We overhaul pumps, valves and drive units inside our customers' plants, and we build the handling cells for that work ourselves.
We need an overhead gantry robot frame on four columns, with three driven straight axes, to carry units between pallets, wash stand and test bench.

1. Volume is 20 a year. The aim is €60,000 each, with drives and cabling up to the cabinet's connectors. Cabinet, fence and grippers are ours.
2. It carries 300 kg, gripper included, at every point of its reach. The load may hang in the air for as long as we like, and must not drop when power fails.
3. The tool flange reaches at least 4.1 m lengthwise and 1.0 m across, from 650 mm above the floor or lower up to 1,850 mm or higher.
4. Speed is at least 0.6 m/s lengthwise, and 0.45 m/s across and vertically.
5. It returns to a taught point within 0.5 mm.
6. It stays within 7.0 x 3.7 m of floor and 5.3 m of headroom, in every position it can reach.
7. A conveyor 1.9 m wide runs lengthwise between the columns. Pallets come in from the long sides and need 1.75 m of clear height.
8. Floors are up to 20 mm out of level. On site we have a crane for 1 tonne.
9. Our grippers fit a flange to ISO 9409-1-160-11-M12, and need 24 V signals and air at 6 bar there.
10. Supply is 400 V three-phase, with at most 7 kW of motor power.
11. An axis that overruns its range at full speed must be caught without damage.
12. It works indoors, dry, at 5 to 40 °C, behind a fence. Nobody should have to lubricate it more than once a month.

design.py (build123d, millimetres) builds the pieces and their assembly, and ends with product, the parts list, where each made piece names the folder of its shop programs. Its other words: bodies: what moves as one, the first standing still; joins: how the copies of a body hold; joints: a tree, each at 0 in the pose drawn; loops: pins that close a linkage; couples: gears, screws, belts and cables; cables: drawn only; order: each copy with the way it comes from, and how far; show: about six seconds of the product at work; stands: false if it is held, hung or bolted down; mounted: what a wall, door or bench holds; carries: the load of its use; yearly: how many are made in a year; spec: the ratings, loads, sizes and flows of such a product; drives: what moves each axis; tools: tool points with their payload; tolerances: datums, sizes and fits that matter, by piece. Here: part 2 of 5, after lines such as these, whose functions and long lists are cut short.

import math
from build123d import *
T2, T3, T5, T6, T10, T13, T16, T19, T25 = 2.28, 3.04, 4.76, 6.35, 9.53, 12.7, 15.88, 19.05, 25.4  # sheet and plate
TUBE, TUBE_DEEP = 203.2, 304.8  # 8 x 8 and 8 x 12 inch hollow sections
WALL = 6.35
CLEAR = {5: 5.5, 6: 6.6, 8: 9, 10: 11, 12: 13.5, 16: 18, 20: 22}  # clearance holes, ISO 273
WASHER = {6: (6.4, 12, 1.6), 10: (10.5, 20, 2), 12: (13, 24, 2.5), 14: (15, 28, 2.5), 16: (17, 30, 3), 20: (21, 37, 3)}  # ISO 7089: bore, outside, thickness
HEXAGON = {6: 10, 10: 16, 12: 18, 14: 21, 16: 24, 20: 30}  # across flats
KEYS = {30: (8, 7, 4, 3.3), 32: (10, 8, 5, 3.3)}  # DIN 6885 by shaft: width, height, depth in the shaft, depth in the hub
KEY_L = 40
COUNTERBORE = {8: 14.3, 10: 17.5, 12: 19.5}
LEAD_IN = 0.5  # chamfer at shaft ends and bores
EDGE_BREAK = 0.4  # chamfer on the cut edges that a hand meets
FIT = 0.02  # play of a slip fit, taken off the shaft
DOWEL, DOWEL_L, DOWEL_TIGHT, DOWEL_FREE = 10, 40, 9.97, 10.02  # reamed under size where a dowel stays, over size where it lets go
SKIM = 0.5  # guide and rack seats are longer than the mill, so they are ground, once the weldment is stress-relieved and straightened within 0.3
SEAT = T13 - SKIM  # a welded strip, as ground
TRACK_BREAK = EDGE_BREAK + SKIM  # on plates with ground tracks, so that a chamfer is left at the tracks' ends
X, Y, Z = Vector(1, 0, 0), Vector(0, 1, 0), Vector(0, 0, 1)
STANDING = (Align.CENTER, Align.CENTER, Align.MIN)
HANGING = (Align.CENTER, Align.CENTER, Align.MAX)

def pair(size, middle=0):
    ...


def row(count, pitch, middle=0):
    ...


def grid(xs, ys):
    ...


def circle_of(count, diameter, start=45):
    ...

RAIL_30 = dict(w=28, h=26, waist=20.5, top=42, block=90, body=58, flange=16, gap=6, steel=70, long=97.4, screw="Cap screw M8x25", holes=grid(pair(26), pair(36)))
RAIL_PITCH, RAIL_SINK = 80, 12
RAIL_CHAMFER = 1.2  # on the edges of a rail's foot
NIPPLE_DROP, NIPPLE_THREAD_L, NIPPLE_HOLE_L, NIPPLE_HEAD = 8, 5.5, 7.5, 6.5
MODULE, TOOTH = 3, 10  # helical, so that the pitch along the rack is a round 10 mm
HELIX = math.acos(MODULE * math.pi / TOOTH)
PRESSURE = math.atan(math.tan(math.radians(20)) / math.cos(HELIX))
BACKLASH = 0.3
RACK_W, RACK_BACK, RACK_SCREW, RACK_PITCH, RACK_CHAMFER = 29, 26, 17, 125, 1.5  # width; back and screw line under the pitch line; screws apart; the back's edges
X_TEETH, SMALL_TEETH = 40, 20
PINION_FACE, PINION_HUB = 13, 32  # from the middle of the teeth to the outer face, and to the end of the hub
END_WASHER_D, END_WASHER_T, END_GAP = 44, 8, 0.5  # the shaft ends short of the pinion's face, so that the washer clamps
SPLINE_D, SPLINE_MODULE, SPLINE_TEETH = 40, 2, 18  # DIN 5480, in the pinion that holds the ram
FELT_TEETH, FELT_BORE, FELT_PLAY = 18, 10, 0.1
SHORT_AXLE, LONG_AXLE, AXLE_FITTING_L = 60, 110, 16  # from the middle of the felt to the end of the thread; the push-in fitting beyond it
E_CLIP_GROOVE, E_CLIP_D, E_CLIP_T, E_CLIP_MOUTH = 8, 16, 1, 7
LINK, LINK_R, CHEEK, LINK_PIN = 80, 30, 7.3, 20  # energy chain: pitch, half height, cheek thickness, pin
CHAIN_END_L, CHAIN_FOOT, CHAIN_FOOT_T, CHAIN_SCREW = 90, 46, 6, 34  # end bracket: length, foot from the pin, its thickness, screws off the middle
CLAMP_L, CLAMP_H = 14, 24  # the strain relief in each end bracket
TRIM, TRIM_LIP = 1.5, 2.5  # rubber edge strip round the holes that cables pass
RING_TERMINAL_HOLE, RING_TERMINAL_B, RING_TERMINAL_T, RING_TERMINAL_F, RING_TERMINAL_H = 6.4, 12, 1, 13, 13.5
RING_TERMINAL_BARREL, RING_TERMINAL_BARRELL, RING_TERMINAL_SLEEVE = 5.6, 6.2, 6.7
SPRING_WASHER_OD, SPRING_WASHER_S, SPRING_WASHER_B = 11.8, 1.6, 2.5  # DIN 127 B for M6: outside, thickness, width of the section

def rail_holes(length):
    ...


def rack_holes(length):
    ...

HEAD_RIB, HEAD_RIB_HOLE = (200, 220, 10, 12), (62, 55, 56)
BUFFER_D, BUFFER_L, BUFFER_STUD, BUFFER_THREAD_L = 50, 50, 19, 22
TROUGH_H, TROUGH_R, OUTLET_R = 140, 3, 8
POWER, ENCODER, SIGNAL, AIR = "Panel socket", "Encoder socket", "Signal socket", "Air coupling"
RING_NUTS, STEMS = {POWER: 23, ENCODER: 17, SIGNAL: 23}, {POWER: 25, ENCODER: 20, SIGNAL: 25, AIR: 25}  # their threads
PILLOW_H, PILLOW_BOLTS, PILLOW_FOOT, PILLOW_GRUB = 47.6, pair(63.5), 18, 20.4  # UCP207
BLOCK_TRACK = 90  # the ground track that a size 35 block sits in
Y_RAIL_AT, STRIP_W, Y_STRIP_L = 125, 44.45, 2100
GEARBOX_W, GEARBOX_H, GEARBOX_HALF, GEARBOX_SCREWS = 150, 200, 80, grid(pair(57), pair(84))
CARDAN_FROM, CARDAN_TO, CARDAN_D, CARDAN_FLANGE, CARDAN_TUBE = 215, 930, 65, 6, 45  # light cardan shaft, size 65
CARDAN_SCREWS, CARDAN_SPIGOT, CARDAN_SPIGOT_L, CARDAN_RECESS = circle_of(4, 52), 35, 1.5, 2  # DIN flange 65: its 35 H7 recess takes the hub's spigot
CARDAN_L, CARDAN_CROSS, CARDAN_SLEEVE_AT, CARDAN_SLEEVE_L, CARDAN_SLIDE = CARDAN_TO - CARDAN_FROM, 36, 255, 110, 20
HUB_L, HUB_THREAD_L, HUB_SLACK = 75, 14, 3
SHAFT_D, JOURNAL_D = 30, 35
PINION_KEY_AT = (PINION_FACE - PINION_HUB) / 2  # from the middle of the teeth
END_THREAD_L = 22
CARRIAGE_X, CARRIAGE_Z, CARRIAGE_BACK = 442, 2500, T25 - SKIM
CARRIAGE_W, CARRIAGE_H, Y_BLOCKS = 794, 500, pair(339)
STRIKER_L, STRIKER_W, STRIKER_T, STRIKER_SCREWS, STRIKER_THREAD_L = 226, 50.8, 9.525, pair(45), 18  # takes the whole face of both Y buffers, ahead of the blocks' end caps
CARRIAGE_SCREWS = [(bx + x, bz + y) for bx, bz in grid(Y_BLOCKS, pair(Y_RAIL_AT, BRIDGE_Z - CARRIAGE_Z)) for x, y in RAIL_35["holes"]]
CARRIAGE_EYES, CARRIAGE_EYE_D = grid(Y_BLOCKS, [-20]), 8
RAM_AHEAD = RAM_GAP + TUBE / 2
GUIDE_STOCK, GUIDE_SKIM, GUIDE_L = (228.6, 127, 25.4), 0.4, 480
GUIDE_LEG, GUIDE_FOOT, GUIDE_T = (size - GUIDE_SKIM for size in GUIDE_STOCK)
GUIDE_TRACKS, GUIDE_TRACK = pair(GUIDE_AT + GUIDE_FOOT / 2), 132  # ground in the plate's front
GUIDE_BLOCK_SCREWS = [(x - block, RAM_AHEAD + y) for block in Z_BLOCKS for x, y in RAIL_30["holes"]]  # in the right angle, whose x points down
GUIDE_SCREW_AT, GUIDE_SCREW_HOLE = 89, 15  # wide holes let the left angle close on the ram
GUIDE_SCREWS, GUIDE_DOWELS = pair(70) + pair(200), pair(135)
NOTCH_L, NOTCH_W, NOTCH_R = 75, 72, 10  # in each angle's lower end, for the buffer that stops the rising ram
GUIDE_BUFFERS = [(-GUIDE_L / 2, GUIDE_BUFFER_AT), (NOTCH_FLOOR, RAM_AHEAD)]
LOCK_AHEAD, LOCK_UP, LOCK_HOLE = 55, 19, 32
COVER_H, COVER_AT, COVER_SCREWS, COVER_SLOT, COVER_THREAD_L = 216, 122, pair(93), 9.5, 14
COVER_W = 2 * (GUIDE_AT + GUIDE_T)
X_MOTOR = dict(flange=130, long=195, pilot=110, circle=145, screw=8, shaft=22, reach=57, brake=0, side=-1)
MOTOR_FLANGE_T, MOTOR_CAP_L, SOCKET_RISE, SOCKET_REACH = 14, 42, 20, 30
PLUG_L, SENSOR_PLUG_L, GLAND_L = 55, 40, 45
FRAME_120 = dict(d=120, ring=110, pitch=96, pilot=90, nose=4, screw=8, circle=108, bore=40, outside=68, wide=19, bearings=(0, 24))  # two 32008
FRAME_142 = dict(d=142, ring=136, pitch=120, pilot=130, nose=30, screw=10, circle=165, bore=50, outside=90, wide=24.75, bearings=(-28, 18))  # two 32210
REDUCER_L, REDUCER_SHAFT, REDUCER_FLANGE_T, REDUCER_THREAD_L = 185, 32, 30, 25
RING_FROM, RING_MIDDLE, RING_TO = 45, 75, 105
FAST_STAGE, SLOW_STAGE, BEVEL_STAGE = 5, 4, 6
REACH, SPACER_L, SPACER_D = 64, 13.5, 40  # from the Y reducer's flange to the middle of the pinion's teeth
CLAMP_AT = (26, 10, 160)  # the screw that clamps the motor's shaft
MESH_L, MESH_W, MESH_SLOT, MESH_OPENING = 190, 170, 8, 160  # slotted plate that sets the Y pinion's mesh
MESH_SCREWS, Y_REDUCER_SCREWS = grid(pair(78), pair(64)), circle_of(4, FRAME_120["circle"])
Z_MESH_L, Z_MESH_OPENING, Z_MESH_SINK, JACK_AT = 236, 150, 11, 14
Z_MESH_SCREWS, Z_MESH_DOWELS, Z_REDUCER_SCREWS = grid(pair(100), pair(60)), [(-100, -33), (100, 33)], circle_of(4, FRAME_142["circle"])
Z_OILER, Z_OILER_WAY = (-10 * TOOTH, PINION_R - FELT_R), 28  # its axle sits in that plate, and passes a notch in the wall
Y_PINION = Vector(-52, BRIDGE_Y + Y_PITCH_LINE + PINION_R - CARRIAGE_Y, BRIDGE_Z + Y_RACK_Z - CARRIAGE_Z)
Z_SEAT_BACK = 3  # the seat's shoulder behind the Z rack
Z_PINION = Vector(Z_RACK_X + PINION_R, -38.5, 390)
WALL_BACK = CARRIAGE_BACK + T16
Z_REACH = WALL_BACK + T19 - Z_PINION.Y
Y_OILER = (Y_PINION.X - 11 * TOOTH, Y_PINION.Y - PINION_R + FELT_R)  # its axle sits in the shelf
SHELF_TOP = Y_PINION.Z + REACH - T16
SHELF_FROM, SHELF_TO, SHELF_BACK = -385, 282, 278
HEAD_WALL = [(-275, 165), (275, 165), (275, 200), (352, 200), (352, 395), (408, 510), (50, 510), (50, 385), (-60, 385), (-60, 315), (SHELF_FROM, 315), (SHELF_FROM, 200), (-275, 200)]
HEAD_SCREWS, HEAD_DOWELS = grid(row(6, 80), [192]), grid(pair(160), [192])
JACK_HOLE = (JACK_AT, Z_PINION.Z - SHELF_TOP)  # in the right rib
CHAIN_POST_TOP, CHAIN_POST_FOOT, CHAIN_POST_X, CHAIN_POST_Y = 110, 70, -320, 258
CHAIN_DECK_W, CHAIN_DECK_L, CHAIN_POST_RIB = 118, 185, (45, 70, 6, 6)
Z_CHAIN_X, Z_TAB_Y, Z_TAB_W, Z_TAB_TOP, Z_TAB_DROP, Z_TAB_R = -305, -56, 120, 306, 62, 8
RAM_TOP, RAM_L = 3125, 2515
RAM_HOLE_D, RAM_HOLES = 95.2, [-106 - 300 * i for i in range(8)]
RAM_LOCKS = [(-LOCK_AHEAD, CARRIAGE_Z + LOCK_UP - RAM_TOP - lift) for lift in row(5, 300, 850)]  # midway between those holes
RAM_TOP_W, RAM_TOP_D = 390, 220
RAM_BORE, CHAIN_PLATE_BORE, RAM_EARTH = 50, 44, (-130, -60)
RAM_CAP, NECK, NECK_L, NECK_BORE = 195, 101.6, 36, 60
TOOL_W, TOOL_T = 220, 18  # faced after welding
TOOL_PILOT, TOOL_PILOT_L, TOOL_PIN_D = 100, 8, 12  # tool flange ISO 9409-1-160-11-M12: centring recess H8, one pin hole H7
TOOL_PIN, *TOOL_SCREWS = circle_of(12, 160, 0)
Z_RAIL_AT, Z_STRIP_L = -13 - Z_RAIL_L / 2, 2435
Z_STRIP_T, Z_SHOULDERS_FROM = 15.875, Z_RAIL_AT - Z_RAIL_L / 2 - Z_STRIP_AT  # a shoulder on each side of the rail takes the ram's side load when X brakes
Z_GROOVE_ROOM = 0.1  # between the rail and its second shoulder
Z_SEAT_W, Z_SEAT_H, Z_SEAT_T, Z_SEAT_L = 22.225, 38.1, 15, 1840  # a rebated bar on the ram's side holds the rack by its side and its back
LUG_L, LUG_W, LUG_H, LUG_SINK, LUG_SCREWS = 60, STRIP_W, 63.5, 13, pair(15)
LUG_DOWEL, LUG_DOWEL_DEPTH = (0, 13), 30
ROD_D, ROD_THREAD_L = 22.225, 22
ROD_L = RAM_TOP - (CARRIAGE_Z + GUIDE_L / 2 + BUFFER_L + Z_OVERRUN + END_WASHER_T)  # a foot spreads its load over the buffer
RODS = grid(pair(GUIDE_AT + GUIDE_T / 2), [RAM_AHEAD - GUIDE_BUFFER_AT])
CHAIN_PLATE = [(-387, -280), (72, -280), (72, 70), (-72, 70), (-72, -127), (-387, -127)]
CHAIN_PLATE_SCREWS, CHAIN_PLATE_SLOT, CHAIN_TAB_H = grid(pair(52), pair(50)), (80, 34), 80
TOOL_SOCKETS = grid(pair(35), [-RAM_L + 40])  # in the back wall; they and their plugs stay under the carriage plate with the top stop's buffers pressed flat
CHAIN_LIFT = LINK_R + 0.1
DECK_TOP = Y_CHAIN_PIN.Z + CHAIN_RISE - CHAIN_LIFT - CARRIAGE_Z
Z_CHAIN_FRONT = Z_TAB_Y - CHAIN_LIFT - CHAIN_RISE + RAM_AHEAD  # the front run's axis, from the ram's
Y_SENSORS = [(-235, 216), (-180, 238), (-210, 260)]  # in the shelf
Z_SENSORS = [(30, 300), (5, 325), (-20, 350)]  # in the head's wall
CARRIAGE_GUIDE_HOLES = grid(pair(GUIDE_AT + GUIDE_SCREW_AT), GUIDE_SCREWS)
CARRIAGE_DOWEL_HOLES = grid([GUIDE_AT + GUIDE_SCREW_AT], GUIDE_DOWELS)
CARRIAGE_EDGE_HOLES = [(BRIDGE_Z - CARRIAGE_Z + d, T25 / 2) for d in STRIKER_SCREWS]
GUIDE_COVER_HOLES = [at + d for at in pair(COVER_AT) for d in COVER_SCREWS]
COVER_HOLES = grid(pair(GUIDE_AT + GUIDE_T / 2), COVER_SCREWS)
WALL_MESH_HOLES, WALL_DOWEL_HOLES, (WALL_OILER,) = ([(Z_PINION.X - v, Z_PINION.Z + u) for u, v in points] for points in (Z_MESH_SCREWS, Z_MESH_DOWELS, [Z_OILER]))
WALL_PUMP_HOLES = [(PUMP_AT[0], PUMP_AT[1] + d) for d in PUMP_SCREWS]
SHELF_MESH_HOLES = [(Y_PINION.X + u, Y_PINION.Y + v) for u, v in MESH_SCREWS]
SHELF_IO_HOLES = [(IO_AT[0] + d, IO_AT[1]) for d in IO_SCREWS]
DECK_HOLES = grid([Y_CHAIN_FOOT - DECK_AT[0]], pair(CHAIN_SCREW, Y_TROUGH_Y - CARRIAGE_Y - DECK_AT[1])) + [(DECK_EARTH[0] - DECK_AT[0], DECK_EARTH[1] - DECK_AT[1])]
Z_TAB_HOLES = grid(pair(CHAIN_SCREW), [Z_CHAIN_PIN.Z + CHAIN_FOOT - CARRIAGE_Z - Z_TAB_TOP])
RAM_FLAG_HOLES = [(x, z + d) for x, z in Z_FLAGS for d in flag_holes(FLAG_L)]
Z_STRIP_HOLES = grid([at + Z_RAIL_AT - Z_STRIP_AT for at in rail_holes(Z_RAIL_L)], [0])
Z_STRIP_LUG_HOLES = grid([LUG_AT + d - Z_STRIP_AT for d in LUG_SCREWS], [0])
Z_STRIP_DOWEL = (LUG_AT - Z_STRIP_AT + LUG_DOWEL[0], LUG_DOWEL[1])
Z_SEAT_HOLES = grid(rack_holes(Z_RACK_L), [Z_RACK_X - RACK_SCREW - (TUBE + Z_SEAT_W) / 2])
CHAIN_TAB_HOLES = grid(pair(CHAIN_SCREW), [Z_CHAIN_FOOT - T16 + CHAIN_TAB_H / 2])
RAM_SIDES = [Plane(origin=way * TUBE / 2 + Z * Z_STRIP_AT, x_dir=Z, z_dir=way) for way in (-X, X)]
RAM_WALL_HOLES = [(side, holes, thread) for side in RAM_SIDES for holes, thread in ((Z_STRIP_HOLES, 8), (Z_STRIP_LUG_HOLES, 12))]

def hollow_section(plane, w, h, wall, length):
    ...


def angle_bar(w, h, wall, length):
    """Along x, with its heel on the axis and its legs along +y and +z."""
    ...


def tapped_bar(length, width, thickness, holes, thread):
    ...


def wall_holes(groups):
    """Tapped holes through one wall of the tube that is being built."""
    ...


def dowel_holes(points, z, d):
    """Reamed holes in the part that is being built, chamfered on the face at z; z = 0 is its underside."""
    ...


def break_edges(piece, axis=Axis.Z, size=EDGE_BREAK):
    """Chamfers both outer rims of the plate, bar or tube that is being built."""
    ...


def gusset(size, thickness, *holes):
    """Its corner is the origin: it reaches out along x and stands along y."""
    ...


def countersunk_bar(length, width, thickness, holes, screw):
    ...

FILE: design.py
def make_carriage_plate():
    """Its back is z = 0."""
    with BuildPart() as plate:
        with BuildSketch():
            RectangleRounded(CARRIAGE_W, CARRIAGE_H, 3)
        extrude(amount=T25)
        break_edges(plate, size=TRACK_BREAK)
        for tracks, width, z in ((Y_BLOCKS, BLOCK_TRACK, 0), (GUIDE_TRACKS, GUIDE_TRACK, T25 - SKIM)):
            with Locations(*[(x, 0, z) for x in tracks]):
                Box(width, CARRIAGE_H, SKIM, align=STANDING, mode=Mode.SUBTRACT)
        for holes, d in ((CARRIAGE_SCREWS, CLEAR[10]), (CARRIAGE_EYES, CARRIAGE_EYE_D), (CARRIAGE_GUIDE_HOLES + HEAD_SCREWS, 12)):
            with Locations(*holes):
                Hole(d / 2)
        dowel_holes(CARRIAGE_DOWEL_HOLES, T25 - SKIM, DOWEL_TIGHT)
        dowel_holes(HEAD_DOWELS, 0, DOWEL_TIGHT)
        with Locations(*[Location((way * CARRIAGE_W / 2, y, z), (0, way * 90, 0)) for way in (-1, 1) for y, z in CARRIAGE_EDGE_HOLES]):
            Cylinder(10 / 2, STRIKER_THREAD_L, align=HANGING, mode=Mode.SUBTRACT)
    return plate.part


def make_striker():
    return countersunk_bar(STRIKER_L, STRIKER_W, STRIKER_T, STRIKER_SCREWS, 10)


def guide_angle():
    """It seats on the carriage plate at z = 0, and carries two guide blocks on y = 0; its lower end is toward +x."""
    with BuildPart() as angle:
        add(angle_bar(GUIDE_FOOT, GUIDE_LEG, GUIDE_T, GUIDE_L))
        break_edges(angle, Axis.X)
        with BuildSketch(Plane.XZ):
            with Locations((GUIDE_L / 2, RAM_AHEAD)):
                RectangleRounded(2 * NOTCH_L, NOTCH_W, NOTCH_R)
        extrude(amount=-GUIDE_T, mode=Mode.SUBTRACT)
        with Locations(*grid(GUIDE_SCREWS, [GUIDE_SCREW_AT])):
            Hole(GUIDE_SCREW_HOLE / 2)
        with Locations(Plane.XZ):
            with Locations(*GUIDE_BLOCK_SCREWS):
                Hole(CLEAR[10] / 2)
            with Locations((-LOCK_UP, RAM_AHEAD + LOCK_AHEAD)):
                Hole(LOCK_HOLE / 2)
        with Locations(*[(x, GUIDE_T / 2, GUIDE_LEG) for x in GUIDE_COVER_HOLES]):
            Cylinder(6 / 2, COVER_THREAD_L, align=HANGING, mode=Mode.SUBTRACT)
        with Locations(*[Location((x, GUIDE_T / 2, z), (0, math.copysign(90, x), 0)) for x, z in GUIDE_BUFFERS]):
            Cylinder(10 / 2, BUFFER_THREAD_L, align=HANGING, mode=Mode.SUBTRACT)
    return angle.part


def make_guide_angle():
    """The right one; only the rack's side is dowelled."""
    with BuildPart() as angle:
        add(guide_angle())
        dowel_holes(grid(GUIDE_DOWELS, [GUIDE_SCREW_AT]), GUIDE_T, DOWEL_FREE)
    return angle.part


def make_left_guide_angle():
    with BuildPart() as angle:
        add(guide_angle())
        mirror(about=Plane.YZ, mode=Mode.REPLACE)
    return angle.part


def make_ram_cover():
    with BuildPart() as cover:
        with BuildSketch():
            RectangleRounded(COVER_W, COVER_H, 3)
            with Locations(*COVER_HOLES):
                SlotOverall(COVER_SLOT, CLEAR[6], mode=Mode.SUBTRACT)
        extrude(amount=T3)
        break_edges(cover)
    return cover.part


def make_head_wall():
    with BuildPart() as wall:
        with BuildSketch():
            Polygon(*HEAD_WALL, align=None)
            with Locations((Z_PINION.X, Z_PINION.Z)):
                Circle(Z_MESH_OPENING / 2, mode=Mode.SUBTRACT)
            SlotCenterPoint((WALL_OILER[0], WALL_OILER[1] + Z_OILER_WAY), WALL_OILER, Z_OILER_WAY, mode=Mode.SUBTRACT)
        extrude(amount=T16)
        break_edges(wall)
        for holes, d in ((HEAD_SCREWS, CLEAR[12]), (WALL_MESH_HOLES + Z_SENSORS, 12), (WALL_PUMP_HOLES, 6)):
            with Locations(*holes):
                Hole(d / 2)
        dowel_holes(HEAD_DOWELS, 0, DOWEL_FREE)
        dowel_holes(WALL_DOWEL_HOLES, 0, DOWEL_TIGHT)
    return wall.part


def make_head_shelf():
    with BuildPart() as shelf:
        with BuildSketch():
            Polygon((SHELF_FROM, WALL_BACK), (SHELF_TO, WALL_BACK), (SHELF_TO, SHELF_BACK), (SHELF_FROM, SHELF_BACK), align=None)
            with Locations((Y_PINION.X, Y_PINION.Y)):
                Circle(MESH_OPENING / 2, mode=Mode.SUBTRACT)
        extrude(amount=T16)
        break_edges(shelf)
        for holes, d in ((SHELF_MESH_HOLES, 10), (Y_SENSORS + [Y_OILER], 12), (SHELF_IO_HOLES, 5)):
            with Locations(*holes):
                Hole(d / 2)
    return shelf.part


def make_head_rib():
    return gusset(HEAD_RIB, T10, HEAD_RIB_HOLE)


def make_jack_rib():
    return gusset(HEAD_RIB, T10, HEAD_RIB_HOLE, (*JACK_HOLE, 10))


def make_chain_post():
    height = DECK_TOP - T6 - SHELF_TOP
    with BuildPart() as post:
        with BuildSketch():
            Polygon((-CHAIN_POST_FOOT / 2, 0), (CHAIN_POST_FOOT / 2, 0), (CHAIN_POST_TOP / 2, height), (-CHAIN_POST_TOP / 2, height), align=None)
        extrude(amount=T6 / 2, both=True)
    return post.part


def make_chain_post_rib():
    return gusset(CHAIN_POST_RIB, T6)


def make_chain_deck():
    with BuildPart() as deck:
        with BuildSketch():
            RectangleRounded(CHAIN_DECK_W, CHAIN_DECK_L, 5)
        extrude(amount=T6)
        with Locations(*DECK_HOLES):
            Hole(6 / 2)
    return deck.part


def make_z_chain_tab():
    """Its top is z = 0 and the chain's foot bears on y = 0; it reaches back to the head's wall."""
    reach = CARRIAGE_BACK - Z_TAB_Y
    with BuildPart() as tab:
        with BuildSketch(Plane.YZ) as section:
            Polygon((0, 0), (0, -Z_TAB_DROP), (T6, -Z_TAB_DROP), (T6, -T6), (reach, -T6), (reach, 0), align=None)
            fillet(section.vertices().sort_by_distance((0, 0))[0], Z_TAB_R + T6)
            fillet(section.vertices().sort_by_distance((T6, -T6))[0], Z_TAB_R)
        extrude(amount=Z_TAB_W / 2, both=True)
        with Locations(Plane.XZ):
            with Locations(*Z_TAB_HOLES):
                Hole(6 / 2)
    return tab.part


def slotted_plate(length, thickness, slots, screw, pilot):
    """The reducer bears on z = 0; the rack lies toward +y."""
    with BuildPart() as plate:
        with BuildSketch():
            RectangleRounded(length, MESH_W, 8)
            with Locations(*slots):
                SlotCenterToCenter(MESH_SLOT, CLEAR[screw], rotation=90, mode=Mode.SUBTRACT)
        extrude(amount=thickness)
        Hole(pilot / 2)
        chamfer(plate.edges().filter_by(GeomType.CIRCLE).group_by(SortBy.RADIUS)[-1].sort_by(Axis.Z)[0], LEAD_IN)
    return plate.part


def make_mesh_plate():
    with BuildPart() as plate:
        add(slotted_plate(MESH_L, T16, MESH_SCREWS, 10, FRAME_120["pilot"]))
        with Locations(*Y_REDUCER_SCREWS):
            Hole(CLEAR[8] / 2)
    return plate.part


def make_z_mesh_plate():
    with BuildPart() as plate:
        add(slotted_plate(Z_MESH_L, T19, Z_MESH_SCREWS, 12, FRAME_142["pilot"]))
        with Locations(*[(x, y, T19) for x, y in Z_REDUCER_SCREWS]):
            CounterBoreHole(CLEAR[10] / 2, COUNTERBORE[10] / 2, Z_MESH_SINK)
        dowel_holes(Z_MESH_DOWELS, 0, DOWEL_TIGHT)
        with Locations(Z_OILER):
            Hole(12 / 2)
    return plate.part


def make_ram_tube():
    with BuildPart() as tube:
        with Locations((0, 0, -RAM_L / 2)):
            add(hollow_section(Plane.XY, TUBE, TUBE, WALL, RAM_L))
        break_edges(tube)
        with BuildSketch(Plane.XZ):
            with Locations(*grid([0], RAM_HOLES)):
                Circle(RAM_HOLE_D / 2)
        extrude(amount=TUBE, mode=Mode.SUBTRACT)
        chamfer(tube.edges().filter_by(GeomType.CIRCLE).group_by(Axis.Y)[0], EDGE_BREAK)
        with BuildSketch(Plane.XZ):  # in the back wall
            with Locations(*RAM_FLAG_HOLES):
                Circle(5 / 2)
            with Locations(*TOOL_SOCKETS):
                Circle(STEMS[SIGNAL] / 2)
        extrude(amount=-TUBE, mode=Mode.SUBTRACT)
        wall_holes(RAM_WALL_HOLES + [(side, [Z_STRIP_DOWEL], DOWEL_TIGHT) for side in RAM_SIDES])
        with Locations(Plane.YZ):  # through both sides
            with Locations(*RAM_LOCKS):
                Hole(LOCK_HOLE / 2)
    return tube.part


def make_ram_top_plate():
    with BuildPart() as plate:
        with BuildSketch():
            RectangleRounded(RAM_TOP_W, RAM_TOP_D, 10)
        extrude(amount=T16)
        break_edges(plate)
        for holes, d in (([(0, 0)], RAM_BORE), (RODS, CLEAR[10]), (CHAIN_PLATE_SCREWS, 8), ([RAM_EARTH], 6)):
            with Locations(*holes):
                Hole(d / 2)
    return plate.part


def make_ram_end_plate():
    with BuildPart() as plate:
        with BuildSketch():
            RectangleRounded(RAM_CAP, RAM_CAP, 9)
        extrude(amount=T10)
        Hole(NECK_BORE / 2)
    return plate.part


def make_ram_neck():
    return hollow_section(Plane.XY, NECK, NECK, WALL, NECK_L)


def make_tool_plate():
    """The tool bears on z = 0."""
    with BuildPart() as plate:
        with BuildSketch():
            RectangleRounded(TOOL_W, TOOL_W, 10)
        extrude(amount=TOOL_T)
        break_edges(plate)
        Cylinder(TOOL_PILOT / 2, TOOL_PILOT_L, align=STANDING, mode=Mode.SUBTRACT)
        chamfer(plate.edges().filter_by(GeomType.CIRCLE).group_by(SortBy.RADIUS)[-1].sort_by(Axis.Z)[0], LEAD_IN)
        for holes, d, z in (([(0, 0)], NECK_BORE, TOOL_PILOT_L), (TOOL_SCREWS, 12, 0)):
            with Locations(*[Location((x, y, z), (180, 0, 0)) for x, y in holes]):
                CounterSinkHole(d / 2, d / 2 + LEAD_IN, counter_sink_angle=90)
        dowel_holes([TOOL_PIN], 0, TOOL_PIN_D)
    return plate.part


def make_z_rail_strip():
    """A size 30 profile rail lies against the shoulder toward -y, and shim compound fills the room at the other; both end above the stop lug."""
    with BuildPart() as strip:
        add(tapped_bar(Z_STRIP_L, STRIP_W, Z_STRIP_T, Z_STRIP_HOLES, 8))
        for width, floor in ((RAIL_30["w"], SEAT + SKIM), (RAIL_30["w"] - 2 * SKIM, SEAT)):  # the wheel leaves the corners, which the rail's chamfers clear
            with Locations((0, Z_GROOVE_ROOM / 2, floor)):
                Box(Z_STRIP_L, width + Z_GROOVE_ROOM, Z_STRIP_T, align=STANDING, mode=Mode.SUBTRACT)
        chamfer(strip.edges().filter_by(Axis.X).group_by(Axis.Z)[-1].sort_by(Axis.Y)[1:3], LEAD_IN)
        with Locations((Z_SHOULDERS_FROM, 0, SEAT)):
            Box(Z_STRIP_L, STRIP_W, Z_STRIP_T, align=(Align.MAX, Align.CENTER, Align.MIN), mode=Mode.SUBTRACT)
        with Locations(*Z_STRIP_LUG_HOLES):
            Hole(12 / 2)
        dowel_holes([Z_STRIP_DOWEL], SEAT, DOWEL_TIGHT)
    return strip.part


def make_z_rack_seat():
    """The ram's wall lies toward -y."""
    back = Z_SEAT_BACK - Z_SEAT_W / 2
    with BuildPart() as seat:
        add(tapped_bar(Z_SEAT_L, Z_SEAT_W, Z_SEAT_H, Z_SEAT_HOLES, 8))
        with Locations((0, back + SKIM, Z_SEAT_T), (0, back, Z_SEAT_T + SKIM)):  # the wheel leaves the corner, which the rack's chamfer clears
            Box(Z_SEAT_L, Z_SEAT_W, Z_SEAT_H, align=(Align.CENTER, Align.MIN, Align.MIN), mode=Mode.SUBTRACT)
    return seat.part


def make_stop_lug():
    with BuildPart() as lug:
        Box(LUG_L, LUG_W, LUG_H, align=STANDING)
        with Locations(*[(x, 0, LUG_H) for x in LUG_SCREWS]):
            CounterBoreHole(CLEAR[12] / 2, COUNTERBORE[12] / 2, LUG_SINK)
        with Locations(Location(LUG_DOWEL, (180, 0, 0))):
            CounterSinkHole(DOWEL_FREE / 2, DOWEL / 2 + LEAD_IN, LUG_DOWEL_DEPTH, counter_sink_angle=90)
        with Locations((*LUG_DOWEL, LUG_DOWEL_DEPTH)):  # the drill's point
            Cone(DOWEL_FREE / 2, 0, 0.3 * DOWEL, align=STANDING, mode=Mode.SUBTRACT)
    return lug.part


def make_stop_rod():
    with BuildPart() as rod:
        Cylinder(ROD_D / 2, ROD_L, align=HANGING)
        with Locations((0, 0, 0), (0, 0, ROD_THREAD_L - ROD_L)):
            Cylinder(10 / 2, ROD_THREAD_L, align=HANGING, mode=Mode.SUBTRACT)
    return rod.part


def make_chain_plate():
    with BuildPart() as plate:
        with BuildSketch() as outline:
            Polygon(*CHAIN_PLATE, align=None)
            fillet(outline.vertices(), 6)
            with Locations((Z_CHAIN_X, Z_CHAIN_FRONT)):
                RectangleRounded(*CHAIN_PLATE_SLOT, OUTLET_R, mode=Mode.SUBTRACT)
        extrude(amount=T6)
        break_edges(plate)
        Hole(CHAIN_PLATE_BORE / 2)
        with Locations(*CHAIN_PLATE_SCREWS):
            Hole(CLEAR[8] / 2)
    return plate.part


def make_chain_tab():
    return tapped_bar(Z_TAB_W, CHAIN_TAB_H, T6, CHAIN_TAB_HOLES, 6)


# ================================================================ bought pieces
def turned(*outline):
    """A round body from its half section, as (radius, z)."""
    with BuildPart() as body:
        with BuildSketch(Plane.XZ):
            Polygon(*outline, align=None)
        revolve(axis=Axis.Z)
    return body.part


def rings(*sizes):
    """Plain rings, each as (bore, outside, from z, to z)."""
    with BuildPart() as body:
        with BuildSketch(Plane.XZ):
            for bore, outside, low, high in sizes:
                with Locations((bore / 2, low)):
                    Rectangle((outside - bore) / 2, high - low, align=Align.MIN)
        revolve(axis=Axis.Z)
    return body.part


def make_screw(standard, d, length):
    cap = {5: 8.5, 6: 10, 8: 13, 10: 16, 12: 18, 16: 24}.get(d, 0) / 2
    shank = [(0, -length), (d / 2 - 0.6, -length), (d / 2, 0.6 - length)]
    head = {"ISO4762": [(d / 2, 0), (cap, 0), (cap, 0.9 * d), (cap - 0.1 * d, d), (0, d)],
            "ISO7380": [(d / 2, 0), (0.875 * d, 0), (0.875 * d, 0.08 * d), (0.7 * d, 0.35 * d), (0.35 * d, 0.55 * d), (0, 0.55 * d)],
            "ISO10642": [(d / 2, -0.62 * d), (1.12 * d, 0), (0, 0)]}.get(standard, [(d / 2, 0), (0, 0)])
    top = head[-1][1]
    with BuildPart() as screw:
        add(turned(*shank, *head))
        if standard == "ISO4017":
            with BuildSketch():
                RegularPolygon(HEXAGON[d] / 2, 6, major_radius=False)
            extrude(amount=0.625 * d)
        elif standard != "ROD":
            with BuildSketch(Plane.XY.offset(top)):
                RegularPolygon({"ISO4762": 0.4, "ISO4026": 0.25}.get(standard, 0.3) * d, 6, major_radius=False)
            extrude(amount=-0.45 * d, mode=Mode.SUBTRACT)
    return screw.part


def make_nut(d, height):
    with BuildPart() as nut:
        with BuildSketch():
            RegularPolygon(HEXAGON[d] / 2, 6, major_radius=False)
            Circle(d / 2, mode=Mode.SUBTRACT)
        extrude(amount=height)
    return nut.part


def make_washer(d):
    bore, outside, thickness = WASHER[d]
    return rings((bore, outside, 0, thickness))


def make_spring_washer_washer():
    with BuildPart() as washer:
        Cylinder(SPRING_WASHER_OD / 2, SPRING_WASHER_S, align=STANDING)
        Cylinder(SPRING_WASHER_OD / 2 - SPRING_WASHER_B, 3 * SPRING_WASHER_S, mode=Mode.SUBTRACT)
        with Locations(Location((SPRING_WASHER_OD / 2, 0, SPRING_WASHER_S / 2), (30, 0, 0))):  # the slanting split
            Box(SPRING_WASHER_OD / 2, 0.12 * SPRING_WASHER_B + 0.1, 4 * SPRING_WASHER_S, mode=Mode.SUBTRACT)
    return washer.part


def make_dowel():
    return turned((0, 0), (DOWEL / 2 - 1, 0), (DOWEL / 2, 1), (DOWEL / 2, DOWEL_L - 1), (DOWEL / 2 - 1, DOWEL_L), (0, DOWEL_L))


def make_key(shaft):
    with BuildPart() as key:
        with BuildSketch():
            SlotOverall(KEY_L, KEYS[shaft][0])
        extrude(amount=KEYS[shaft][1])
    return key.part

def rail_bar(size, length, play):
    w, waist, h = size["w"] / 2 + play, size["waist"] / 2 + play, size["h"]
    with BuildPart() as bar:
        with BuildSketch(Plane.YZ):
            Polygon((0, -play), (w - RAIL_CHAMFER, -play), (w, RAIL_CHAMFER - play), (w, h * 0.45), (waist, h * 0.58), (waist, h * 0.68), (w, h * 0.8),
                    (w, h * 0.95 + play), (w - h * 0.05, h + play), (0, h + play), align=None)
            mirror(about=Plane.YZ)
        extrude(amount=length / 2, both=True)
    return bar.part


def make_rail(size, length):
    with BuildPart() as rail:
        add(rail_bar(size, length, 0))
        with Locations(*[(x, 0, size["h"]) for x in rail_holes(length)]):
            CounterBoreHole(CLEAR[8] / 2, 14 / 2, RAIL_SINK)
    return rail.part


def nipple_seat(size):
    """On a block's +x end; its own x points across the rail."""
    return Location(Plane(origin=(size["long"] / 2, 0, size["top"] - NIPPLE_DROP), x_dir=Y, z_dir=X))


def make_guide_block(size):
    high = size["top"] - size["gap"]
    with BuildPart() as block:
        with Locations((0, 0, size["top"])):
            Box(size["steel"], size["body"], high, align=HANGING)
            Box(size["steel"], size["block"], size["flange"], align=HANGING)
        with Locations((0, 0, size["gap"])):  # end caps and wipers
            Box(size["long"], size["body"] - 2, high - 2, align=STANDING)
        add(rail_bar(size, size["long"], 0.1), mode=Mode.SUBTRACT)
        with Locations(*[(x, y, size["top"]) for x, y in size["holes"]]):
            Cylinder(10 / 2, size["flange"], align=HANGING, mode=Mode.SUBTRACT)
        with Locations(nipple_seat(size)):
            Cylinder(6 / 2, NIPPLE_HOLE_L, align=HANGING, mode=Mode.SUBTRACT)
    return block.part


def make_grease_nipple(flats, body, lean, rise, out):
    """An angled head points to +x."""
    way = Vector(math.sin(math.radians(lean)), 0, math.cos(math.radians(lean)))
    with BuildPart() as nipple:
        Cylinder(6 / 2, NIPPLE_THREAD_L, align=HANGING)
        chamfer(nipple.edges().group_by(Axis.Z)[0], 0.6)
        with BuildSketch():
            RegularPolygon(flats / 2, 6, major_radius=False, rotation=30)
        extrude(amount=body)
        with Locations(Plane(origin=Z * rise, z_dir=way)):
            add(turned((0, 0), (3, 0), (3, out + 0.1), (2.45, out + 1.4), (2.45, out + 2.8), (NIPPLE_HEAD / 2, out + 3.8), (NIPPLE_HEAD / 2, out + 4.9), (1.6, out + 7.5), (0, out + 7.5)))
        with Locations((0, 0, -NIPPLE_THREAD_L)):
            Cylinder(1.25, NIPPLE_THREAD_L + rise, align=STANDING, mode=Mode.SUBTRACT)
    return nipple.part


def make_rack(length):
    """Along x, with the pitch line on z = 0 and the teeth up; a gap lies at every 10 mm of the middle line, and the screws enter from +y."""
    lean = RACK_W / 2 * math.tan(HELIX)
    tip, root = ((TOOTH + BACKLASH) / 4 + h * math.tan(PRESSURE) for h in (MODULE, -1.25 * MODULE))
    gaps = row(length // TOOTH + 3, TOOTH, -lean)
    teeth = [(x + dx, z) for x in gaps for dx, z in ((-tip, MODULE), (-root, -1.25 * MODULE), (root, -1.25 * MODULE), (tip, MODULE))]
    with BuildPart() as rack:
        with BuildSketch(Plane.XZ.offset(RACK_W / 2)):
            Polygon((teeth[0][0], -RACK_BACK), (teeth[-1][0], -RACK_BACK), *teeth[::-1], align=None)
        extrude(amount=RACK_W / math.cos(HELIX), dir=(math.sin(HELIX), math.cos(HELIX), 0))
        Box(length, 2 * RACK_W, 4 * RACK_BACK, mode=Mode.INTERSECT)
        chamfer(rack.edges().filter_by(Axis.X).group_by(Axis.Z)[0], RACK_CHAMFER)
        with Locations(*[Location((x, RACK_W / 2, -RACK_SCREW), (-90, 0, 0)) for x in rack_holes(length)]):
            CounterBoreHole(CLEAR[8] / 2, 14 / 2, 9)
    return rack.part


def helical_wheel(teeth):
    """The middle of the teeth is z = 0, and a tooth points to +x."""
    pitch = teeth * TOOTH / math.tau
    base, root, tip = pitch * math.cos(PRESSURE), pitch - 1.25 * MODULE, pitch + MODULE
    twist = PINION_FACE * math.tan(HELIX) / pitch

    def flank(tooth, side, r):
        angle = math.acos(min(base / r, 1))
        half = (TOOTH - BACKLASH) / 4 / pitch + math.tan(PRESSURE) - PRESSURE - math.tan(angle) + angle
        turn = tooth * math.tau / teeth + twist + side * half
        return r * math.cos(turn), r * math.sin(turn)

    with BuildSketch(Plane.XY.offset(-PINION_FACE)) as outline:
        with BuildLine():
            for i in range(teeth):
                ThreePointArc(flank(i, -1, root), flank(i, -1, pitch), flank(i, -1, tip))
                Line(flank(i, -1, tip), flank(i, 1, tip))
                ThreePointArc(flank(i, 1, tip), flank(i, 1, pitch), flank(i, 1, root))
                Line(flank(i, 1, root), flank(i + 1, -1, root))
        make_face()
    return Solid.extrude_linear_with_rotation(outline.sketch.face(), (0, 0, 0), (0, 0, 2 * PINION_FACE), -math.degrees(2 * twist))


def pinion_blank(teeth):
    """Its hub lies below the teeth."""
    with BuildPart() as blank:
        add(helical_wheel(teeth))
        with Locations((0, 0, -PINION_HUB)):
            Cylinder(min(teeth * TOOTH / math.tau - 1.25 * MODULE - 2, 30), PINION_HUB - PINION_FACE, align=STANDING)
    return blank.part


def make_pinion(teeth, bore):
    """The keyway points to +x."""
    width, _, _, depth = KEYS[bore]
    with BuildPart() as pinion:
        add(pinion_blank(teeth))
        Hole(bore / 2)
        Box(bore / 2 + depth, width, 4 * PINION_HUB, align=(Align.MIN, Align.CENTER, Align.CENTER), mode=Mode.SUBTRACT)
    return pinion.part


def spline(outside, play):
    """The section of a splined shaft or bore; its involute flanks are drawn straight."""
    middle = SPLINE_D / 2 - 0.55 * SPLINE_MODULE
    root, tip = ((r, (middle * math.pi / SPLINE_TEETH + play) / 2 - (r - middle) * math.tan(math.radians(30))) for r in (outside / 2 - SPLINE_MODULE, outside / 2))
    tooth = [Vector(root[0], -root[1]), Vector(tip[0], -tip[1]), Vector(*tip), Vector(*root)]
    with BuildSketch() as section:
        Polygon(*[corner.rotate(Axis.Z, i * 360 / SPLINE_TEETH) for i in range(SPLINE_TEETH) for corner in tooth], align=None)
    return section.sketch


def make_splined_pinion():
    with BuildPart() as pinion:
        add(pinion_blank(SMALL_TEETH))
        extrude(spline(SPLINE_D, FIT), amount=2 * PINION_HUB, both=True, mode=Mode.SUBTRACT)
    return pinion.part


def make_felt_pinion():
    with BuildPart() as pinion:
        add(helical_wheel(FELT_TEETH))
        Hole(FELT_BORE / 2)
    return pinion.part


def make_oiler_axle(length):
    """The middle of the felt is z = 0; the oil comes down the bore and leaves by a cross hole."""
    journal, shoulder, groove, end = (FELT_BORE - FELT_PLAY) / 2, PINION_FACE + FELT_PLAY, E_CLIP_GROOVE / 2, length + AXLE_FITTING_L
    behind = -shoulder - E_CLIP_T - 0.05
    with BuildPart() as axle:
        add(turned((0, behind - 3), (journal - LEAD_IN, behind - 3), (journal, behind - 3 + LEAD_IN), (journal, behind), (groove, behind), (groove, -shoulder), (journal, -shoulder),
                   (journal, shoulder), (6, shoulder), (6, length), (5, length), (5, end), (1.5, end), (1.5, -2), (0, -2)))
        Cylinder(1, FELT_BORE, rotation=(90, 0, 0), mode=Mode.SUBTRACT)
    return axle.part


def make_e_clip():
    """Its mouth is toward +x."""
    with BuildPart() as clip:
        add(rings((E_CLIP_GROOVE, E_CLIP_D, 0, E_CLIP_T)))
        Box(E_CLIP_D, E_CLIP_MOUTH, E_CLIP_T, align=(Align.MIN, Align.CENTER, Align.MIN), mode=Mode.SUBTRACT)
    return clip.part


def make_buffer():
    """Polyurethane, bonded to a steel disc with an M10 stud."""
    with BuildPart() as buffer:
        Cylinder(BUFFER_D / 2, BUFFER_L, align=STANDING)
        fillet(buffer.edges().sort_by(Axis.Z)[-1], 12)
        Cylinder(10 / 2, BUFFER_STUD, align=HANGING)
    return buffer.part


def make_pillow_housing():
    """UCP207: the foot is z = 0 and the shaft lies along y."""
    hub = 45
    with BuildPart() as housing:
        with BuildSketch():
            RectangleRounded(167, 48, 14)
            with Locations(*grid(PILLOW_BOLTS, [0])):
                SlotOverall(21, 17, mode=Mode.SUBTRACT)
        extrude(amount=PILLOW_FOOT)
        with BuildSketch(Plane.XZ):
            with Locations((0, PILLOW_H)):
                Circle(hub)
            Polygon((-hub - 3, 9), (hub + 3, 9), (hub, PILLOW_H), (-hub, PILLOW_H), align=None)
        extrude(amount=33 / 2, both=True)
        with Locations(Location((0, 0, PILLOW_H), (0, 40, 0))):  # grease nipple
            Cylinder(3, hub + 7, align=STANDING)
        with Locations((0, 0, PILLOW_H)):
            Sphere(72.2 / 2, rotation=(90, 0, 0), mode=Mode.SUBTRACT)
    return housing.part


def make_pillow_outer_ring():
    with BuildPart() as ring:
        Sphere(72 / 2)
        Cylinder(72, 20, mode=Mode.INTERSECT)
        Hole(46.2 / 2)
    return ring.part


def make_pillow_inner_ring():
    with BuildPart() as ring:
        add(rings((JOURNAL_D, 46.1, -17.5, 25.4)))
        with Locations(Location((0, 0, PILLOW_GRUB), (0, 90, 0))):  # for its grub screw
            Cylinder(6 / 2, JOURNAL_D, align=STANDING, mode=Mode.SUBTRACT)
    return ring.part


def cardan_joint(reach):
    """Flange yoke, cross and tube yoke at the shaft's +z end, with its tube as far as z = reach."""
    half = CARDAN_L / 2
    with BuildPart() as joint:
        with Locations((0, 0, half)):
            Cylinder(CARDAN_D / 2, CARDAN_FLANGE, align=HANGING)
            Cylinder(CARDAN_SPIGOT / 2, CARDAN_RECESS, align=HANGING, mode=Mode.SUBTRACT)
            with Locations(*CARDAN_SCREWS):
                Hole(CLEAR[6] / 2)
        for plane, root in ((Plane.XZ, half - CARDAN_FLANGE), (Plane.YZ, half - 2 * CARDAN_CROSS)):
            for offset in (18, -29):
                with BuildSketch(plane.offset(offset)):
                    with Locations((0, half - CARDAN_CROSS)):
                        Circle(13)
                    with Locations((0, (root + half - CARDAN_CROSS) / 2)):
                        Rectangle(20, abs(root - half + CARDAN_CROSS))
                extrude(amount=11)
        with Locations((0, 0, half - CARDAN_CROSS)):
            Cylinder(8, 61, rotation=(90, 0, 0))
            Cylinder(8, 61, rotation=(0, 90, 0))
        with Locations((0, 0, reach)):
            Cylinder(CARDAN_TUBE / 2, half - 2 * CARDAN_CROSS + 8 - reach, align=STANDING)
            Cylinder(CARDAN_TUBE / 2 - 2.5, half - 2.5 * CARDAN_CROSS - reach, align=STANDING, mode=Mode.SUBTRACT)
    return joint.part


def make_cardan_shaft():
    with BuildPart() as shaft:
        add(cardan_joint(CARDAN_SLIDE - CARDAN_SLEEVE_AT))
        mirror(about=Plane.XY, mode=Mode.REPLACE)
    return shaft.part


def make_cardan_sleeve():
    """The outer joint, which slides on the shaft; the splines aren't drawn."""
    with BuildPart() as sleeve:
        add(cardan_joint(CARDAN_SLEEVE_AT))
        add(rings((CARDAN_TUBE + FIT, CARDAN_TUBE + 3, CARDAN_SLEEVE_AT - CARDAN_SLEEVE_L, CARDAN_SLEEVE_AT), (CARDAN_TUBE - 5, CARDAN_TUBE + 3, CARDAN_SLEEVE_AT - 5, CARDAN_SLEEVE_AT)))
    return sleeve.part


def motor_sockets(motor):
    """The mouths of the power socket and of the encoder's."""
    return [Vector(motor["side"] * SOCKET_REACH, motor["flange"] / 2 + SOCKET_RISE, motor["long"] - back) for back in (70, 22)]


def motor_screws(motor):
    return circle_of(4, motor["circle"])


def make_motor_case(motor):
    """The flange is z = 0, and the shaft points down."""
    side, end = motor["flange"], motor["long"]
    back = end - MOTOR_CAP_L - motor["brake"]
    with BuildPart() as case:
        with BuildSketch():
            RectangleRounded(side, side, 8)
            with Locations(*motor_screws(motor)):
                Circle(CLEAR[motor["screw"]] / 2, mode=Mode.SUBTRACT)
        extrude(amount=MOTOR_FLANGE_T)
        with BuildSketch(Plane.XY.offset(MOTOR_FLANGE_T)):
            Rectangle(side, side)
            with Locations(*circle_of(4, side * math.sqrt(2))):
                RectangleRounded(0.38 * side, 0.38 * side, 0.13 * side, mode=Mode.SUBTRACT)
        extrude(amount=end - MOTOR_CAP_L - MOTOR_FLANGE_T)
        Cylinder(side / 2 - 6, end, align=STANDING)
        Cylinder((motor["pilot"] - FIT) / 2, 4, align=HANGING)
        for mouth, kind in zip(motor_sockets(motor), (POWER, ENCODER)):  # angled sockets
            with Locations((0, side / 2 + 12, mouth.Z)):
                Box(28, 44, 28)
            with Locations(Location(mouth, (0, motor["side"] * 90, 0))):
                Cylinder(RING_NUTS[kind] / 2, SOCKET_REACH, align=HANGING)
        bore = side / 2 - 8
        add(turned((0, -4), (22.5, -4), (22.5, 4), (34, 4), (34, 22), (bore, 22), (bore, back - 18), (34, back - 18), (34, back), (bore - 4, back), (bore - 4, end - 4), (0, end - 4)), mode=Mode.SUBTRACT)
    return case.part


def make_motor_stator(motor):
    back = motor["long"] - MOTOR_CAP_L - motor["brake"]
    bore, outside = 0.55 * motor["flange"], motor["flange"] - 16
    return rings((bore, outside, 38, back - 34), (bore + 8, outside - 8, 25, 38), (bore + 8, outside - 8, back - 34, back - 21))


def make_motor_rotor(motor):
    back, shaft, magnets = motor["long"] - MOTOR_CAP_L - motor["brake"], (motor["shaft"] - FIT) / 2, 0.55 * motor["flange"] / 2 - 0.8
    return turned((0, -motor["reach"]), (shaft - 1, -motor["reach"]), (shaft, 1 - motor["reach"]), (shaft, -2), (19.97, -2), (19.97, 19.05), (24, 19.05), (24, 38), (magnets, 38), (magnets, back - 34),
                  (24, back - 34), (24, back - 15.05), (19.97, back - 15.05), (19.97, back + motor["brake"]), (6, back + motor["brake"]), (6, motor["long"] - 12), (0, motor["long"] - 12))


def make_motor_bearings(motor):
    """Two sealed 6008."""
    back = motor["long"] - MOTOR_CAP_L - motor["brake"]
    return rings((40, 68, 4, 19), (40, 68, back - 15, back))


def make_motor_encoder(motor):
    return rings((12.2, 58, motor["long"] - 32, motor["long"] - 4))


def make_motor_brake(motor):
    """Coil body, armature and friction disc."""
    back = motor["long"] - MOTOR_CAP_L - motor["brake"]
    return rings((52, 145, back, back + 24), (52, 135, back + 24, back + 30), (40.1, 120, back + 30, back + 36))


def reducer_adapter(frame, motor):
    """The input bearing's housing, flaring to the motor's flange."""
    side = motor["flange"]
    with BuildPart() as adapter:
        add(turned((0, RING_TO), (frame["ring"] / 2, RING_TO), (frame["ring"] / 2, 125), (side / 2 - 2, REDUCER_L - 36), (0, REDUCER_L - 36)))
        with BuildSketch(Plane.XY.offset(REDUCER_L)):
            RectangleRounded(side, side, 8)
        extrude(amount=-36)
        add(turned((0, RING_TO), (37.5, RING_TO), (37.5, 124), (33, 124), (33, 132), (42, 132), (42, REDUCER_L - 5), (motor["pilot"] / 2, REDUCER_L - 5), (motor["pilot"] / 2, REDUCER_L), (0, REDUCER_L)), mode=Mode.SUBTRACT)
        with Locations(*[(x, y, REDUCER_L) for x, y in motor_screws(motor)]):
            Cylinder(motor["screw"] / 2, 26, align=HANGING, mode=Mode.SUBTRACT)
        with Locations(Location(CLAMP_AT, (-90, 0, 0))):  # a key reaches the clamp screw here
            Cylinder(8, side, align=STANDING, mode=Mode.SUBTRACT)
    return adapter.part


def make_reducer_housing(frame, motor):
    lip, pilot, body, seat = frame["bore"] / 2 + 0.1, (frame["pilot"] - FIT) / 2, frame["d"] / 2, frame["outside"] / 2
    front, rear = frame["bearings"]
    with BuildPart() as housing:
        add(turned((0, -frame["nose"]), (pilot, -frame["nose"]), (pilot, 0), (body, 0), (body, RING_FROM), (0, RING_FROM)))
        if frame["circle"] > frame["d"]:  # the screws go into the corners of a square flange
            with BuildSketch():
                RectangleRounded(frame["d"], frame["d"], 8)
            extrude(amount=REDUCER_FLANGE_T)
        add(turned((0, -frame["nose"]), (lip, -frame["nose"]), (lip, front), (seat, front), (seat, front + frame["wide"]), (seat - 4, front + frame["wide"]),
                   (seat - 4, rear), (seat, rear), (seat, RING_FROM), (0, RING_FROM)), mode=Mode.SUBTRACT)
        with Locations(*circle_of(4, frame["circle"])):
            Cylinder(frame["screw"] / 2, REDUCER_THREAD_L, align=STANDING, mode=Mode.SUBTRACT)
        add(reducer_adapter(frame, motor))
    return housing.part


def make_ring_gear(frame, start):
    return rings((frame["pitch"] + 0.6, frame["ring"], start, RING_TO))


def make_reducer_bearings(frame):
    """Two taper roller bearings for the output, a 6009 for the input."""
    return rings(*[(frame["bore"], frame["outside"], z, z + frame["wide"]) for z in frame["bearings"]], (45, 75, 108, 124))


def planets(frame, ratio, low):
    """A carrier's disc and its three planets; the teeth aren't drawn."""
    ring = frame["pitch"]
    sun = ring / (ratio - 1)
    with BuildPart() as stage:
        with Locations((0, 0, low)):
            Cylinder(ring / 2 - 6, 6, align=STANDING)
            with PolarLocations((ring + sun) / 4, 3):
                Cylinder(6, 28, align=STANDING)
                with Locations((0, 0, 7)):
                    Cylinder((ring - sun) / 4 - 0.3, 20, align=STANDING)
    return stage.part


def reducer_spindle(frame, shoulder):
    """The second stage's carrier, with its journal as far as the shoulder that the pinion is drawn against."""
    journal, (front, rear) = frame["bore"] / 2 - 0.03, frame["bearings"]
    low, high = front + frame["wide"] + 0.05, rear - 0.05
    with BuildPart() as spindle:
        add(turned((0, shoulder), (journal, shoulder), (journal, low), (journal + 3, low), (journal + 3, high), (journal, high), (journal, 46), (0, 46)))
        add(planets(frame, SLOW_STAGE, 46))
    return spindle.part


def make_keyed_output():
    width, _, depth, _ = KEYS[REDUCER_SHAFT]
    end, shoulder, r = END_GAP - REACH - PINION_FACE, PINION_HUB - REACH + SPACER_L, (REDUCER_SHAFT - FIT) / 2
    with BuildPart() as output:
        add(reducer_spindle(FRAME_120, shoulder))
        add(turned((5, end), (r - 0.5, end), (r, end + 0.5), (r, shoulder), (0, shoulder), (0, end + END_THREAD_L), (5, end + END_THREAD_L)))
        with BuildSketch(Plane(origin=(0, REDUCER_SHAFT / 2 - depth, -REACH - PINION_KEY_AT), x_dir=Z, z_dir=Y)):
            SlotOverall(KEY_L, width)
        extrude(amount=depth, mode=Mode.SUBTRACT)
    return output.part


def make_splined_output():
    """A tooth points to +y."""
    end, shoulder = END_GAP - Z_REACH - PINION_FACE, PINION_HUB - Z_REACH
    with BuildPart() as output:
        add(reducer_spindle(FRAME_142, shoulder))
        with BuildSketch(Plane.XY.offset(end)):
            add(spline(SPLINE_D - 0.2 * SPLINE_MODULE, -FIT), rotation=90)
        extrude(amount=shoulder - end)
        with Locations((0, 0, end)):
            Cylinder(10 / 2, END_THREAD_L, align=STANDING, mode=Mode.SUBTRACT)
    return output.part


def make_reducer_carrier(frame):
    """The first stage's carrier, with the second stage's sun."""
    with BuildPart() as carrier:
        add(rings((0, frame["pitch"] / (SLOW_STAGE - 1) + 0.5, 52.1, RING_MIDDLE)))
        add(planets(frame, FAST_STAGE, RING_MIDDLE))
    return carrier.part


def make_reducer_input(frame, motor):
    """Sun, journal and the slit hub that clamps the motor's shaft."""
    sun, x, y, z = frame["pitch"] / (FAST_STAGE - 1) / 2 + 0.25, *CLAMP_AT
    floor = REDUCER_L - motor["reach"] - 1
    with BuildPart() as hub:
        add(turned((0, 81.1), (sun, 81.1), (sun, 105), (26, 105), (26, 107.95), (22.47, 107.95), (22.47, 124.05), (26, 124.05), (26, 145), (35, 145), (35, 175), (motor["shaft"] / 2, 175), (motor["shaft"] / 2, floor), (0, floor)))
        with Locations((0, 0, 135)):
            Box(40, 2, 40, align=(Align.MIN, Align.CENTER, Align.MIN), mode=Mode.SUBTRACT)
        with Locations(Location((x, y, z), (-90, 0, 0))):
            Cylinder(5.5, 30, align=STANDING, mode=Mode.SUBTRACT)
            Cylinder(CLEAR[6] / 2, y, align=HANGING, mode=Mode.SUBTRACT)
            Cylinder(6 / 2, 40, align=HANGING, mode=Mode.SUBTRACT)
    return hub.part


def make_gearbox_housing():
    """The through shaft lies along x, the screws enter from -z, and the planetary stage stands on top."""
    with BuildPart() as housing:
        with BuildSketch():
            RectangleRounded(GEARBOX_W, GEARBOX_H, 8)
        extrude(amount=GEARBOX_HALF, both=True)
        Cylinder(45, GEARBOX_W + 24, rotation=(0, 90, 0))
        for d, length in ((140, 110), (72, GEARBOX_W + 10), (JOURNAL_D + 0.2, GEARBOX_W + 24)):
            Cylinder(d / 2, length, rotation=(0, 90, 0), mode=Mode.SUBTRACT)
        Cylinder(47 / 2, GEARBOX_HALF, align=STANDING, mode=Mode.SUBTRACT)
        with Locations(*[(x, y, -GEARBOX_HALF) for x, y in GEARBOX_SCREWS]):
            Cylinder(16 / 2, 30, align=STANDING, mode=Mode.SUBTRACT)
        with Locations((0, 0, GEARBOX_HALF - RING_MIDDLE)):
            add(reducer_adapter(FRAME_120, X_MOTOR))
    return housing.part


def make_gearbox_bearings():
    """Two 6207 for the through shaft, a 6005 for the bevel pinion, a 6009 for the input."""
    lift = GEARBOX_HALF - RING_MIDDLE
    with BuildPart() as bearings:
        add(rings((JOURNAL_D, 72, -80, -63), (JOURNAL_D, 72, 63, 80)), rotation=(0, 90, 0))
        add(rings((25, 47, 67, 79), (45, 75, 108 + lift, 124 + lift)))
    return bearings.part


def make_gearbox_carrier():
    """The planet carrier, with the bevel pinion."""
    with BuildPart() as carrier:
        add(turned((0, 42), (42 / BEVEL_STAGE, 42), (60 / BEVEL_STAGE, 60), (60 / BEVEL_STAGE, 64), (15, 64), (15, 66.95), (12.47, 66.95), (12.47, 79.05), (15, 79.05), (15, GEARBOX_HALF + 1), (0, GEARBOX_HALF + 1)))
        add(planets(FRAME_120, FAST_STAGE, GEARBOX_HALF))
    return carrier.part


def make_gearbox_output():
    """The plain through shaft, along z, with the crown wheel."""
    end, shoulder, r, journal = CARDAN_FROM - HUB_SLACK, CARDAN_FROM - HUB_L - HUB_SLACK, (SHAFT_D - FIT) / 2, JOURNAL_D / 2 - 0.03
    with BuildPart() as output:
        add(turned((0, 0), (21, 0), (21, 62.95), (journal, 62.95), (journal, shoulder), (r, shoulder), (r, end - 0.5), (r - 0.5, end), (0, end)))
        mirror(about=Plane.XY)
        add(turned((20, 16), (42, 16), (42, 42 / BEVEL_STAGE + 0.5), (60, 60 / BEVEL_STAGE + 0.5), (60, 28), (20, 28)))
    return output.part


def chain_cheeks(width, outer, start, end, eye):
    """Both cheeks of half a link, from start to end along x, round about the pin at eye."""
    inside = width / 2 + (CHEEK + 0.2) * outer
    with BuildPart() as cheeks:
        with BuildSketch(Plane.XZ.offset(inside)):
            with Locations(((start + end) / 2, 0)):
                Rectangle(abs(end - start), 2 * LINK_R)
            with Locations((eye, 0)):
                Circle(LINK_R)
        extrude(amount=CHEEK)
        if not outer:
            with Locations(Location((eye, -inside, 0), (90, 0, 0))):
                Cylinder(LINK_PIN / 2 - 0.1, 2 * CHEEK, align=STANDING)
        mirror(about=Plane.XZ)
    return cheeks.part


def make_chain_link(width):
    """Its eyes are at x = 0, and its pins one pitch on."""
    with BuildPart() as link:
        add(chain_cheeks(width, True, 0, LINK - LINK_R - 1, 0))
        add(chain_cheeks(width, False, LINK_R + 1, LINK, LINK))
        with Locations(*[(LINK / 2, y, 0) for y in pair(width / 2 + CHEEK)]):
            Box(LINK - 2 * LINK_R - 2, 2, 2 * LINK_R)
        with Locations(*[(LINK / 2 + 6, 0, z) for z in pair(LINK_R - 7)]):
            Box(30, width + 2, 6)
        Cylinder(LINK_PIN / 2, 2 * width, rotation=(90, 0, 0), mode=Mode.SUBTRACT)
    return link.part


def strain_relief(width, along, lines):
    """A split clamp from cheek to cheek, with a seat for each line."""
    with BuildPart() as clamp:
        with BuildSketch(Plane.YZ.offset(along)):
            Rectangle(width, CLAMP_H)
            for at, d in lines:
                with Locations((at, 0)):
                    Circle(d / 2, mode=Mode.SUBTRACT)
        extrude(amount=CLAMP_L / 2, both=True)
    return clamp.part


def make_chain_fixed_end(width, lines):
    with BuildPart() as end:
        add(chain_cheeks(width, False, -CHAIN_END_L, 0, 0))
        add(strain_relief(width + 2 * CHEEK, CLAMP_L / 2 - CHAIN_END_L, lines))
        with Locations((-CHAIN_FOOT, 0, -CHAIN_LIFT)):
            Box(24, width + 2 * CHEEK, CHAIN_FOOT_T, align=STANDING)
            with Locations(*grid([0], pair(CHAIN_SCREW))):
                Hole(CLEAR[6] / 2)
    return end.part


def make_chain_moving_end(width, lines):
    with BuildPart() as end:
        add(chain_cheeks(width, True, 0, CHAIN_END_L, 0))
        add(strain_relief(width + 4 * CHEEK, CHAIN_END_L - CLAMP_L / 2, lines))
        with Locations((CHAIN_FOOT, 0, CHAIN_LIFT)):
            Box(24, width + 4 * CHEEK, CHAIN_FOOT_T, align=HANGING)
            with Locations(*grid([0], pair(CHAIN_SCREW))):
                Hole(CLEAR[6] / 2)
        Cylinder(LINK_PIN / 2, 2 * width, rotation=(90, 0, 0), mode=Mode.SUBTRACT)
    return end.part


def make_slot_trim(length, width, t):
    """Edge strip round a slot in a plate that lies on z = 0."""
    with BuildPart() as trim:
        for beyond, low, high, mode in ((TRIM_LIP, -TRIM, 0, Mode.ADD), (0, 0, t, Mode.ADD), (TRIM_LIP, t, t + TRIM, Mode.ADD), (-TRIM, -TRIM, t + TRIM, Mode.SUBTRACT)):
            with BuildSketch(Plane.XY.offset(low)):
                RectangleRounded(length + 2 * beyond, width + 2 * beyond, OUTLET_R + beyond)
            extrude(amount=high - low, mode=mode)
    return trim.part


def make_round_trim(d, t):
    bore, lip = d - 2 * TRIM, d + 2 * TRIM_LIP
    return rings((bore, lip, -TRIM, 0), (bore, d, 0, t), (bore, lip, t, t + TRIM))


def make_ring_terminal_terminal():
    """The ring lies on z = 0, and the wire leaves along +x."""
    with BuildPart() as terminal:
        with BuildSketch():
            Circle(RING_TERMINAL_B / 2)
            with Locations((RING_TERMINAL_F / 2 - 0.1, 0)):
                Rectangle(RING_TERMINAL_F - 0.2, 0.85 * RING_TERMINAL_BARREL)  # the neck, which runs into the barrel
            Circle(RING_TERMINAL_HOLE / 2, mode=Mode.SUBTRACT)
        extrude(amount=RING_TERMINAL_T)
        with BuildSketch(Plane.YZ.offset(RING_TERMINAL_F - 0.8)):
            with Locations((0, RING_TERMINAL_BARREL / 2)):
                Circle(RING_TERMINAL_BARREL / 2)
                Circle(RING_TERMINAL_BARREL / 2 - RING_TERMINAL_T, mode=Mode.SUBTRACT)
        extrude(amount=RING_TERMINAL_BARRELL)
    return terminal.part


def make_ring_terminal_sleeve():
    with BuildPart() as sleeve:
        with BuildSketch(Plane.YZ.offset(RING_TERMINAL_F)):
            with Locations((0, RING_TERMINAL_BARREL / 2)):
                Circle(RING_TERMINAL_SLEEVE / 2)
                Circle(RING_TERMINAL_BARREL / 2 + 0.03, mode=Mode.SUBTRACT)
        extrude(amount=RING_TERMINAL_H)
        fillet(sleeve.edges().filter_by(GeomType.CIRCLE).group_by(Axis.X)[-1].sort_by(SortBy.RADIUS)[-1], 0.2)
    return sleeve.part


def make_plug(kind):
    """Keyed; its ring nut screws 10 mm over the socket, whose mouth is z = 0."""
    r = RING_NUTS[kind] / 2
    return turned((r, -10), (r + 2, -10), (r + 2, 12), (r + 0.5, 14), (r + 0.5, PLUG_L - 12), (r - 1.5, PLUG_L), (0, PLUG_L), (0, 0), (r, 0))


def make_sensor_plug():
    """M12, A-coded."""
    return turned((0, -8), (6, -8), (6, 0), (7.3, 0), (7.3, 14), (6.5, 16), (6.5, 28), (4, SENSOR_PLUG_L), (0, SENSOR_PLUG_L))


def make_blanking_plug():
    return turned((0, -8), (6, -8), (6, 0), (7.3, 0), (7.3, 5), (0, 5))


def make_panel_socket(kind):
    """A socket on a threaded stem, with its cable gland behind the panel."""
    r, stem = RING_NUTS[kind] / 2, STEMS[kind] / 2
    return turned((0, -GLAND_L), (stem - 3.5, -GLAND_L), (stem - 1.5, -32), (stem - 1.5, -12), (stem, -12), (stem, 0), (stem + 2.5, 0), (stem + 2.5, 5), (r, 5), (r, 24), (r - 1.5, 24), (r - 1.5, 10), (0, 10))


def make_air_coupling():
    return turned((4, -GLAND_L), (9, -GLAND_L), (9, -12), (12.5, -12), (12.5, 0), (15, 0), (15, 6), (11, 6), (11, 28), (4, 28))
